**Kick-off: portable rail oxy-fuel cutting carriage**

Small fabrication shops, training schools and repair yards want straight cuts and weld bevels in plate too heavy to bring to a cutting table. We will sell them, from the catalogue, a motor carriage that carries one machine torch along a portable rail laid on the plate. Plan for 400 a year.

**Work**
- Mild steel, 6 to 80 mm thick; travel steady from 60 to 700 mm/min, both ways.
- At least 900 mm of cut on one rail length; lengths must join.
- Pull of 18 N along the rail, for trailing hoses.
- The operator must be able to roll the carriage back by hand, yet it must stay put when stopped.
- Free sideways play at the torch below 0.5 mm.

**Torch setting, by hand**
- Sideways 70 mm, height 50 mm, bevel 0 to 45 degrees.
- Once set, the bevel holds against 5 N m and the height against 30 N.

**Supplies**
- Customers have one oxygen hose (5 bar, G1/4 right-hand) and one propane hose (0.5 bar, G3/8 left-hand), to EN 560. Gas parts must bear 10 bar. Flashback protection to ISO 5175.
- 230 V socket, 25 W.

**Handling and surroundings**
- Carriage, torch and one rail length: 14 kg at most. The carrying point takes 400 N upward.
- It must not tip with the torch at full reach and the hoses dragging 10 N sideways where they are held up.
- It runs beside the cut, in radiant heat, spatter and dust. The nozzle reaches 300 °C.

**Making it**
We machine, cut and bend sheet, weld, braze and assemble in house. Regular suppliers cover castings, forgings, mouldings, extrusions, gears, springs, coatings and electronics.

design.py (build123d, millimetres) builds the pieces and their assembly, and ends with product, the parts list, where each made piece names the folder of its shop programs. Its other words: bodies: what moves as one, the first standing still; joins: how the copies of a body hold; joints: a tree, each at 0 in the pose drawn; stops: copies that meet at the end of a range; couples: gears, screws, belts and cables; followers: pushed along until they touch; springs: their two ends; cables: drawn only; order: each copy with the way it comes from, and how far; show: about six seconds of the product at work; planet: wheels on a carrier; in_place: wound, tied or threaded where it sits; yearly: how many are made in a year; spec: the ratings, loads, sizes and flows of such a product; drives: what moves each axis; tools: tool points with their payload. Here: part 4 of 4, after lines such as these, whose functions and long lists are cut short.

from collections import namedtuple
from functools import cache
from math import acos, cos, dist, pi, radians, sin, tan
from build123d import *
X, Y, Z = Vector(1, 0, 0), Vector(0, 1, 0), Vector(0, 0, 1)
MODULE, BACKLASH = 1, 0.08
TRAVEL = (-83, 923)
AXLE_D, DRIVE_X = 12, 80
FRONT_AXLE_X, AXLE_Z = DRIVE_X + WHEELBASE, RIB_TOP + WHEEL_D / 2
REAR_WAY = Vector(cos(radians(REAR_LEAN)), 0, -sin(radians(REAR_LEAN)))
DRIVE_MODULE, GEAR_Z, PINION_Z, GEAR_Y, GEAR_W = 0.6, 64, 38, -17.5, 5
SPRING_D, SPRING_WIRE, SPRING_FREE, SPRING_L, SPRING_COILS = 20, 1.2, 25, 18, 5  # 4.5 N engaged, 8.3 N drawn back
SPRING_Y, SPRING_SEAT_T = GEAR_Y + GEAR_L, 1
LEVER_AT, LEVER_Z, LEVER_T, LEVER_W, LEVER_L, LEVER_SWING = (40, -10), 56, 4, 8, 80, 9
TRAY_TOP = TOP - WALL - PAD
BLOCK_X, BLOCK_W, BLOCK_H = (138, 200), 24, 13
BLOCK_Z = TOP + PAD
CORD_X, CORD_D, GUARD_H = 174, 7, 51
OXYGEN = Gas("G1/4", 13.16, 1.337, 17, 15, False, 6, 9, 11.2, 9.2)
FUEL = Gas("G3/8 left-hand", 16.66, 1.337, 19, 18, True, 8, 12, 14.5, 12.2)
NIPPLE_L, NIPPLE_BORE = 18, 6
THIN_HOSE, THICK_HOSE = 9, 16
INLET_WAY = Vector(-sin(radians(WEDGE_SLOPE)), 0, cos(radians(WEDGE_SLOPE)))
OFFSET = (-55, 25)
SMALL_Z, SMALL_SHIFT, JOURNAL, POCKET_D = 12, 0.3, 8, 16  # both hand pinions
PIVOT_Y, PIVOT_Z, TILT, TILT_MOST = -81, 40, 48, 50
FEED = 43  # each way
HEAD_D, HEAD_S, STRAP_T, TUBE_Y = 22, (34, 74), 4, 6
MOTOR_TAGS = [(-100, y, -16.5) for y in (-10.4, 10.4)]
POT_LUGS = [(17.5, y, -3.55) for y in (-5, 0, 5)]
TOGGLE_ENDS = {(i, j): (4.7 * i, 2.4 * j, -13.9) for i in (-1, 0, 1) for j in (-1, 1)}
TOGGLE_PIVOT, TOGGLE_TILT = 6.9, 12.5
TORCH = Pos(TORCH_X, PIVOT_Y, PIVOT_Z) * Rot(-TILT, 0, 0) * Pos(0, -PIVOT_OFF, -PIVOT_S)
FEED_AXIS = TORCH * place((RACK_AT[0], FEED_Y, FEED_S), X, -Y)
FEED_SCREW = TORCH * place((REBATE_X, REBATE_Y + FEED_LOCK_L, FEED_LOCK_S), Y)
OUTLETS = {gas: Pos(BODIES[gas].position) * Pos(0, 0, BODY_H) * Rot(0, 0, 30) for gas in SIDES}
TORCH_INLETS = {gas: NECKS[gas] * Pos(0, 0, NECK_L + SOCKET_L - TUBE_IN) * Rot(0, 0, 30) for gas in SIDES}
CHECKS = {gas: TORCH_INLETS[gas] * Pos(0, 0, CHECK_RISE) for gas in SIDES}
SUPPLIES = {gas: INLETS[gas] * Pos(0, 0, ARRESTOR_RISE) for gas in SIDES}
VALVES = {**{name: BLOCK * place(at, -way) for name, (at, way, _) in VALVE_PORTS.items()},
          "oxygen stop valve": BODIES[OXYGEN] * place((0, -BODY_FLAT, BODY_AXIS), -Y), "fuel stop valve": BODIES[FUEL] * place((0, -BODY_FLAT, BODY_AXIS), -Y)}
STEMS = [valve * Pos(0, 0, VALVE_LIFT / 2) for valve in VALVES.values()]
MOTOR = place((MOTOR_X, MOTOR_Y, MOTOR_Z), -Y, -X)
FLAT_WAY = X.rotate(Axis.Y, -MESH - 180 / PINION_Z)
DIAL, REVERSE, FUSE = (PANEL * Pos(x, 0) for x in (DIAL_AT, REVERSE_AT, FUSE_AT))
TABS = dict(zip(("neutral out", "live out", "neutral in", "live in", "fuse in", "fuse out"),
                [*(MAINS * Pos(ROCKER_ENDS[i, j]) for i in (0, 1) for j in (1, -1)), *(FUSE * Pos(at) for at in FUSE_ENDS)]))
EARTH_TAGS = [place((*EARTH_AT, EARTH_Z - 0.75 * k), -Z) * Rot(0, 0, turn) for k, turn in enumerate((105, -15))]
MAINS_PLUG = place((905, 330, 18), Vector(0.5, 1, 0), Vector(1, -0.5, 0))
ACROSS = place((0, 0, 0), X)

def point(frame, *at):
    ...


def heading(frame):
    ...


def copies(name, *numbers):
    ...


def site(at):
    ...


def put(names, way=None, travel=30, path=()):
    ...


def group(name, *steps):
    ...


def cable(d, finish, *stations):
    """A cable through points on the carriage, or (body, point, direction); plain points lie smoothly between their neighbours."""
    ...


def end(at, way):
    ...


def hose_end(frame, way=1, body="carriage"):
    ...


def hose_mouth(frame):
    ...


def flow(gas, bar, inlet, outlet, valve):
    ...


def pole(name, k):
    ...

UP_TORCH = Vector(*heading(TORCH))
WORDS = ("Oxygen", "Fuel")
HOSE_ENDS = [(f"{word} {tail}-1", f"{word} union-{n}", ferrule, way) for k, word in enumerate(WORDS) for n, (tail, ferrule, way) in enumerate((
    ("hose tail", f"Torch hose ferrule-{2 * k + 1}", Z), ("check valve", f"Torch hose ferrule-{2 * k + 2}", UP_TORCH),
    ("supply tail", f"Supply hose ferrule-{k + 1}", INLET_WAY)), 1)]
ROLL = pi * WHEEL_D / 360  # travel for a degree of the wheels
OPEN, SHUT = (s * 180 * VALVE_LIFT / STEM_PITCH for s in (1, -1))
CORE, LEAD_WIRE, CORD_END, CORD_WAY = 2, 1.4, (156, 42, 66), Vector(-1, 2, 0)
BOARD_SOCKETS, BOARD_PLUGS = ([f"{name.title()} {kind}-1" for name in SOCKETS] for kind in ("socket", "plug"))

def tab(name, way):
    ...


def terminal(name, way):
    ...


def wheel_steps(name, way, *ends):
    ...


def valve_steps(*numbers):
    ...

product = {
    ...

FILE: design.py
    "stops": [
        *({"joint": "offset", "at": at, "between": ["Cross bar-1", "Guide screw-1"]} for at in OFFSET),
        *({"joint": "bevel", "at": at, "between": ["Bevel stop pin-1", "Hanger-1"]} for at in (TILT - TILT_MOST, TILT)),
        *({"joint": "feed", "at": at, "between": [strap, "Torch holder-1"]} for at, strap in ((FEED, "Rack strap-1"), (-FEED, "Tube flange-1"))),
        *({"joint": "clutch lever", "at": at, "between": ["Clutch lever-1", "Housing-1"]} for at in (0, LEVER_SWING)),
        *({"joint": name, "at": at, "between": [f"Valve stem-{k}", other]} for k, name in enumerate(VALVES, 1)
          for at, other in ((SHUT, "Valve block-1" if k < 4 else f"Valve body-{k - 3}"), (OPEN, f"Gland nut-{k}"))),
    ],
    "couples": [
        {"follows": "travel", "drive": "drive axle", "ratio": ROLL, "between": ["Wheel-1", "Rail-1"], "friction": True, "planet": True},
        {"follows": "front axle", "drive": "drive axle", "between": ["Front sprocket-1", "Drive sprocket-1"], "belt": "Chain-1"},
        {"follows": "motor shaft", "drive": "drive axle", "ratio": -GEAR_Z / PINION_Z, "between": ["Motor pinion-1", "Drive gear-1"]},
        {"follows": "offset knob", "drive": "offset", "ratio": 360 / (pi * MODULE * SMALL_Z), "between": ["Offset pinion-1", "Cross bar-1"]},
        {"follows": "feed knob", "drive": "feed", "ratio": -360 / (pi * MODULE * SMALL_Z), "between": ["Feed pinion-1", "Torch rack-1"]},
    ],
    "followers": [{"joint": "drive gear", "between": ["Drive gear-1", "Clutch finger-1"], "toward": -1},
                  {"joint": "detent ball", "between": ["Plunger ball-1", "Clutch lever-1"], "toward": -1}],
    "springs": [{"copy": "Clutch spring-1", "from": ["drive gear", site((DRIVE_X, SPRING_Y, AXLE_Z))], "to": ["drive axle", site((DRIVE_X, SPRING_Y + SPRING_L, AXLE_Z))]}],
    # The board limits the motor to 0.5 A, 2.9 N m, and holds it at 0.5 to 8 rpm; through 38 : 64 that is 4.7 N m and 50 to 800 mm/min.
    # The worm holds the carriage. All four wheels drive: at a friction of 0.27 they pull over 25 N, and the trailing hoses drag about 5 N.
    "drives": [{"joint": "drive axle", "by": ["Worm gearbox-1", "Motor shaft-1"], "rated": 4.2, "peak": 4.7, "speed": 28.3}],
    "tools": [{"on": "Nozzle-1", "at": site(TORCH.position), "payload_kg": 0}],  # the torch is the only load, and is among the pieces
    # Rails: 230 V 0.2 A from the cord; the live core runs through the T 1 A fuse, live and neutral through the two-pole mains switch
    # to the supply. The earth core ends on the housing's stud; a second lead earths the supply, and a link its minus (PELV).
    # The cord keeps its sheath as far as the console's rear half, which holds all mains parts; the 24 V leads keep to its front half.
    # 24 V 1.1 A from the supply to the speed board's J1; the board makes its own 5 V, 2 mA.
    # Motor, limited to 0.5 A: the board's MOSFET, J3, the centre-off direction switch, back through J3, then J2 and the motor's tags.
    # Reversed at full speed it brakes with 1.8 A through diode and shunt; plugs, switch and diode bear 3 A.
    # Speed dial: three leads to J3. Either switch stops the travel. There is no brake, encoder, sensor or fan.
    "cables": [
        cable(CORD_D, "black rubber", end(CORD_END, -CORD_WAY), end((CORD_X, 0, TRAY_TOP - 4), Z), end((CORD_X, 0, BLOCK_Z + BLOCK_H + GUARD_H), Z),
              (162, 18, 222), (143, 30, 258), (125, 38, 243),
              (106, 55, 184), (74, 105, 104), (90, 170, 30), (190, 230, 4), ("rail", (480, 300, 4), None), ("rail", (714, 122, 4), None),
              ("rail", (890, 170, 4), None), ("rail", list(MAINS_PLUG.position), heading(MAINS_PLUG))),
        cable(THICK_HOSE, "#36363a rubber hose", hose_end(SUPPLIES[OXYGEN]), (160, -12, 256), (105, -12, 296), (46, -10, 321), (-24, 0, 328), (-59, 25, 308),
              (-49, 60, 274), (9, 110, 219), (75, 170, 149), (106, 230, 71), (130, 290, 14), (230, 350, 9)),
        cable(THICK_HOSE, "#b5483f rubber hose", hose_end(SUPPLIES[FUEL]), (162, 7, 258), (107, 8, 287), (35, 10, 296), (-50, 15, 277), (-126, 25, 226),
              (-166, 45, 165), (-159, 90, 116), (-93, 190, 95), (48, 300, 115), (227, 380, 135), (381, 430, 102), (472, 460, 31), (530, 490, 9)),
        cable(THIN_HOSE, "#b9bcc2 rubber hose", hose_end(OUTLETS[OXYGEN]), (262, 22, 240), (290, 125, 295), (355, 189, 316), (408, 179, 318),
              hose_end(CHECKS[OXYGEN], -1, "torch")),
        cable(THIN_HOSE, "#b9bcc2 rubber hose", hose_end(OUTLETS[FUEL]), (260, 44, 232), (286, 143, 283), (345, 201, 300), (392, 185, 300),
              hose_end(CHECKS[FUEL], -1, "torch")),
        cable(CORE, "brown plastic", end(CORD_END, CORD_WAY), (143, 53, 54), (138, 56, 36), (139, 64, 29), tab("fuse in", 1)),
        cable(CORE, "brown plastic", tab("fuse out", -1), (150, 75, 32), (155, 78, 42), tab("live in", 1)),
        cable(CORE, "blue plastic", end(CORD_END, CORD_WAY), (152, 50, 56), (153, 57, 46), tab("neutral in", 1)),
        cable(CORE, "brown plastic", tab("live out", -1), (158, 83, 48), (152, 90, 57), terminal("live", X)),
        cable(CORE, "blue plastic", tab("neutral out", -1), (160, 73, 44), (152, 86, 43), (154, 93, 53), terminal("neutral", X)),
        cable(CORE, "green-yellow plastic", end(CORD_END, CORD_WAY), (138, 50, 50), (129, 56, 44), (129, 66, 62),
              end(point(EARTH_TAGS[0], 17, 0, 2.3), -Plane(EARTH_TAGS[0]).x_dir)),
        cable(CORE, "green-yellow plastic", end(point(EARTH_TAGS[1], 17, 0, 2.3), Plane(EARTH_TAGS[1]).x_dir), (158, 103, 60), (157, 98, 51), terminal("earth", X)),
        cable(LEAD_WIRE, "green-yellow plastic", terminal("earth", -X), (160, 92, 45.6), terminal("minus", X)),
        *(cable(LEAD_WIRE, colour, terminal(name, -Y), (182, 73, 31 + 4 * k), (222, 46, 30 + 4 * k), (254 + 3 * k, 20, 48), end(pole("supply", k), -Y))
          for k, (name, colour) in enumerate((("plus", "red plastic"), ("minus", "black plastic")))),
        *(wire for k, (side, colour) in enumerate(((-1, "red plastic"), (1, "black plastic"))) for wire in (
            *(cable(LEAD_WIRE, colour, end(pole("panel", 3 + k + 2 * i), Y), (232 + 2 * k + 4 * i, 24, 44), (202 - 5 * i, 58 - 3 * side, 54 - 3 * i),
                    end(point(REVERSE, *TOGGLE_ENDS[i, side]), Z)) for i in (0, 1)),
            cable(LEAD_WIRE, colour, end(point(REVERSE, *TOGGLE_ENDS[1, side]), Vector(2, side, -1 - k)),
                  end(point(REVERSE, *TOGGLE_ENDS[-1, -side]), Vector(2, side, 1 + k))),
            cable(LEAD_WIRE, colour, end(pole("motor", 2 * k), Y), (232, 14, 53 - 15 * k), end(point(MOTOR, *MOTOR_TAGS[k]), -X)))),
        *(cable(LEAD_WIRE, "white plastic", end(pole("panel", k), Y), (226 + 2 * k, 24, 48), (208, 56 - 3 * k, 63), end(point(DIAL, *lug), Z))
          for k, lug in enumerate(POT_LUGS)),
    ],
    # After brazing, each gas group is pickled, its seats are dressed with a cutter that the bonnet guides, and it is degreased to ISO 15001.
    # It is put together without oil and leak-tested at 10 bar.
    "order": [
        put("Rail-1"),
        put(copies("Rail pin", 2), X),
        put(copies("Rail stop", 2), Z), put(copies("Rail stop screw", 2), Z),
        group(
            "carriage",
            put("Housing-1"),
            put(copies("Axle bush", 1, 3), -Y), put(copies("Axle bush", 2, 4), Y), put(copies("Bracket pin", 2), -Z, 70), put("Bonding screw-1", -Y),
            put("Handle-1", -REAR_WAY), put(copies("Handle screw", 2), REAR_WAY, 22),
            group("distributor",
                  put("Distributor-1"), put(copies("Valve body", 2), Z),
                  put(["Oxygen nipple-1", "Fuel nipple-1"], INLET_WAY), put(["Oxygen nipple-2", "Fuel nipple-2"], Z),
                  *(put(f"Valve bonnet-{k}", heading(STEMS[k - 1]), 10) for k in (4, 5)), put(copies("Gallery plug", 2), X), *valve_steps(4, 5)),
            put("Heat barrier-1", Z), put("@distributor", Z), put(copies("Distributor screw", 2), -Z, 110),
            group("clutch lever", put("Clutch lever-1"), put("Clutch finger-1", -Z)),
            put("@clutch lever", path=[[50, 0, 0], [0, 0, -70]]),
            put("Lever screw-1", -Z, 70), put("Lever grip-1", -X), put(["Ball plunger-1", "Plunger ball-1"], Y), put("Plunger nut-1", Y),
            group("electrics",
                  put("Electrics tray-1"), put(copies("Board standoff", 4), -Y), put("Chain slipper-1", -Y), put("Slipper washer-1", Y), put("Slipper screw-1", Y),
                  group("board", put("Speed board-1"), put(BOARD_SOCKETS, Y)), put("@board", Y), put(copies("Board screw", 4), Y)),
            put("Post block-1", Z), put("@electrics", -Z, 110), put(copies("Post block screw", 2), -Z, 110), put("Cord gland-1", Z),
            group("drive",
                  put("Motor bracket-1"), put(["Worm gearbox-1", "Motor-1", "Motor shaft-1"], Y, 50),
                  put(copies("Motor screw", 4), -Y), put("Motor pinion-1", -Y), put("Pinion set screw-1", FLAT_WAY, 12)),
            put("@drive", -Z, 70), put(copies("Bracket screw", 2), -Z, 70),
            group("clutch", put("Drive sprocket-1"), put("Drive gear-1", Y, 40), put("Clutch spring-1", Y), put("Spring seat washer-1", Y), put("Circlip-1", Y)),
            put("@clutch", path=[(-5, 0, 0), (0, 0, -50)]), put("Axle-1", Y, 110), put("Sprocket set screw-1", -Z),
            put("Front sprocket-1", -Z, 50), put("Axle-2", Y, 110), put("Sprocket set screw-2", -Z),
            *wheel_steps("Wheel", -Y, 1, 3), *wheel_steps("Guide wheel", Y, 2, 4),
            {**put("Chain-1"), "in_place": "opened"},
            group("supply", put("Supply bracket-1"), put(copies("Clinch nut", 2), -Z), put("Power supply-1", -Y), put(copies("Supply screw", 2), Y)),
            put("@supply", -Z, 70), put(copies("Console screw", 2), Z),
            put("Earth terminal-1", -Z, 100), put("Earth terminal-2", -Z, 100), put("Toothed washer-1", -Z, 100), put("Earth screw-1", -Z, 100),
            group("panel",
                  put("Control panel-1"), put(["Potentiometer-1", "Potentiometer shaft-1"], -Z), put("Potentiometer nut-1", Z),
                  put(["Direction switch-1", "Direction toggle-1"], path=[(0, 0, -9.5), (3, 0, -14)]),
                  put("Switch nut-1", path=[(0, 0, 7.5), (-3, 0, 14)]), put(["Mains switch-1", "Mains rocker-1"], Z),
                  put("Fuse holder-1", Z, 40), put("Fuse holder nut-1", -Z, 40), put("Speed knob-1", Z), put("Set screw-1", -X, 12)),
            put("@panel", Z, 50), put(copies("Panel screw", 4), Z), put(copies("Push-on terminal", len(TABS)), -Z, 60),
            put(BOARD_PLUGS, path=[(0, 16, 0), (0, 0, -50)]),
            put("Insulating board-1", -Z), put("Bottom cover-1", -Z), put(copies("Cover screw", 6), -Z),
            group("cross slide", put("Slide block-1"), put("Cross bar-1", Y, 150), put("Guide screw-1", -Z), put("Guide nut-1", -Z), put("Offset pinion-1", Z, 50),
                  put("Pinion boss-1", Z, 60), put("Offset knob-1", Z), put("Knob pin-1", X), put("Offset lock screw-1", X, 14)),
            put("@cross slide", X), put(copies("Slide block screw", 4), X, 60),
            put("Hanger-1", -Y, 40), put("Hanger pin-1", X), put("End washer-1", -Y), put("End screw-1", -Y),
            group("torch",
                  put("Torch head-1"), put("Rack strap-1", UP_TORCH), put(copies("Gas tube", 2), UP_TORCH), put("Tube flange-1", UP_TORCH),
                  group("injector", put("Injector-1"), put("Throat O-ring-1", -UP_TORCH), put("Jet O-ring-1", UP_TORCH)), put("@injector", UP_TORCH),
                  group("valve block",
                        put("Valve block-1"), put(copies("Inlet tube", 2), UP_TORCH), put(["Oxygen nipple-3", "Fuel nipple-3"], UP_TORCH),
                        *(put(f"Valve bonnet-{k}", heading(STEMS[k - 1]), 10) for k in (1, 2, 3)), *valve_steps(1, 2, 3),
                        put(copies("Tube O-ring", 2), -UP_TORCH)),
                  put("@valve block", UP_TORCH), put(copies("Flange screw", 2), -UP_TORCH),
                  put("Nozzle-1", -UP_TORCH), put("Nozzle nut-1", -UP_TORCH, 50)),
            group("holder",
                  put("Torch holder-1"), group("spindle", put("Bevel spindle-1"), put("Bevel stop pin-1", -X)), put("@spindle", -X),
                  put("Holder pin-1", -UP_TORCH), put("Torch rack-1", X), put("Feed pinion-1", X), put("Holder lid-1", X), put(copies("Lid screw", 2), X),
                  put("Feed lock screw-1", heading(FEED_SCREW)), put("Wave washer-1", X), put("Feed knob-1", X), put("Knob pin-2", heading(FEED_AXIS * ACROSS)),
                  put("@torch", -Plane(TORCH).y_dir, 60), put("Rack screw-1", -UP_TORCH), put("Rack screw-2", UP_TORCH)),
            put("@holder", X, 40), put("Bevel washer-1", -X, 14), put("Bevel nut-1", -X, 14),
            group("shield", put("Outer shield-1"), put(copies("Shield screw", 8), -Y), put(copies("Shield spacer", 8), Y),
                  put("Inner shield-1", Y), put(copies("Shield nut", 8), Y)),
            put(copies("Shield standoff", 2), -Y), put("@shield", -Y), put(copies("Shield washer", 2), -Y), put(copies("Shield bolt", 2), -Y, 40),
            *(put([f"{word} arrestor-1", f"{word} arrestor nut-1"], INLET_WAY) for word in WORDS),
            *(step for k, (tail, nut, ferrule, way) in enumerate(HOSE_ENDS, 1) for step in (
                group(f"hose end {k}", put(tail), put(nut, way, 50), put(ferrule, way)), put(f"@hose end {k}", way, 15))),
            put("Hose post-1", Z), put("Set screw-2", -Y)),
        put("@carriage", Z, 40),
        put("Mains plug-1", Z),
    ],
    "show": [
        {"move": {"offset lock": 180, "feed lock": 180, "cutting valve": SHUT}, "seconds": 0.4},
        {"move": {"feed": FEED, "speed dial": 90}, "seconds": 0.4},
        {"move": {"bevel": TILT, "offset": OFFSET[0]}, "seconds": 0.8},
        {"move": {"feed": 1, "fuel valve": 180, "preheat valve": 180}, "seconds": 0.3},
        {"move": {"offset lock": 0, "feed lock": 0, "cutting valve": OPEN}, "seconds": 0.4},
        {"move": {"drive axle": 600 / ROLL}, "seconds": 1.6, "steady": True},
        {"move": {"offset lock": 180, "feed lock": 180, "cutting valve": SHUT, "direction toggle": -TOGGLE_TILT}, "seconds": 0.3},
        {"move": {"bevel": 0, "offset": -15}, "seconds": 0.7},
        {"move": {"feed": -37, "speed dial": 0}, "seconds": 0.3},
        {"move": {"offset lock": 0, "feed lock": 0, "cutting valve": OPEN, "direction toggle": -2 * TOGGLE_TILT}, "seconds": 0.3},
        {"move": {"drive axle": 0}, "seconds": 1.8, "steady": True},
    ],
    "spec": {
        "grams": 11800,
        "volts": 230, "watts": 25, "hot": {"Nozzle-1": 300},
        "work": [{"drive": "drive axle", "by": "motor", "out": "travel", "travel": TRAVEL[1] - TRAVEL[0], "newtons": 18, "rated": 4200}],
        "loads": [{"on": "Handle-1", "newtons": 400, "way": [0, 0, 1]}, {"joint": "bevel", "newton_metres": 5}, {"joint": "feed", "newtons": 30},
                  {"in": "Distributor-1", "bar": 10}, {"in": "Valve block-1", "bar": 10}],
        "mates": [["Oxygen nipple-1", "G1/4"], ["Fuel nipple-1", "G3/8"]],
        "flows": [flow("oxygen", 5, hose_mouth(SUPPLIES[OXYGEN]), hose_mouth(OUTLETS[OXYGEN]), "oxygen stop valve"),
                  flow("propane", 0.5, hose_mouth(SUPPLIES[FUEL]), hose_mouth(OUTLETS[FUEL]), "fuel stop valve"),
                  flow("oxygen", 5, hose_mouth(TORCH_INLETS[OXYGEN]), point(TORCH, 0, 0, HEAD_S[0] + 9), "cutting valve"),
                  flow("oxygen", 5, point(TORCH_INLETS[OXYGEN], 0, 0, NIPPLE_L / 2), point(TORCH, 0, 5.2, HEAD_S[0] + 3), "preheat valve"),
                  flow("propane", 0.5, hose_mouth(TORCH_INLETS[FUEL]), point(TORCH, 0, 5.2, HEAD_S[0] + 2.5), "fuel valve")],
    },
}
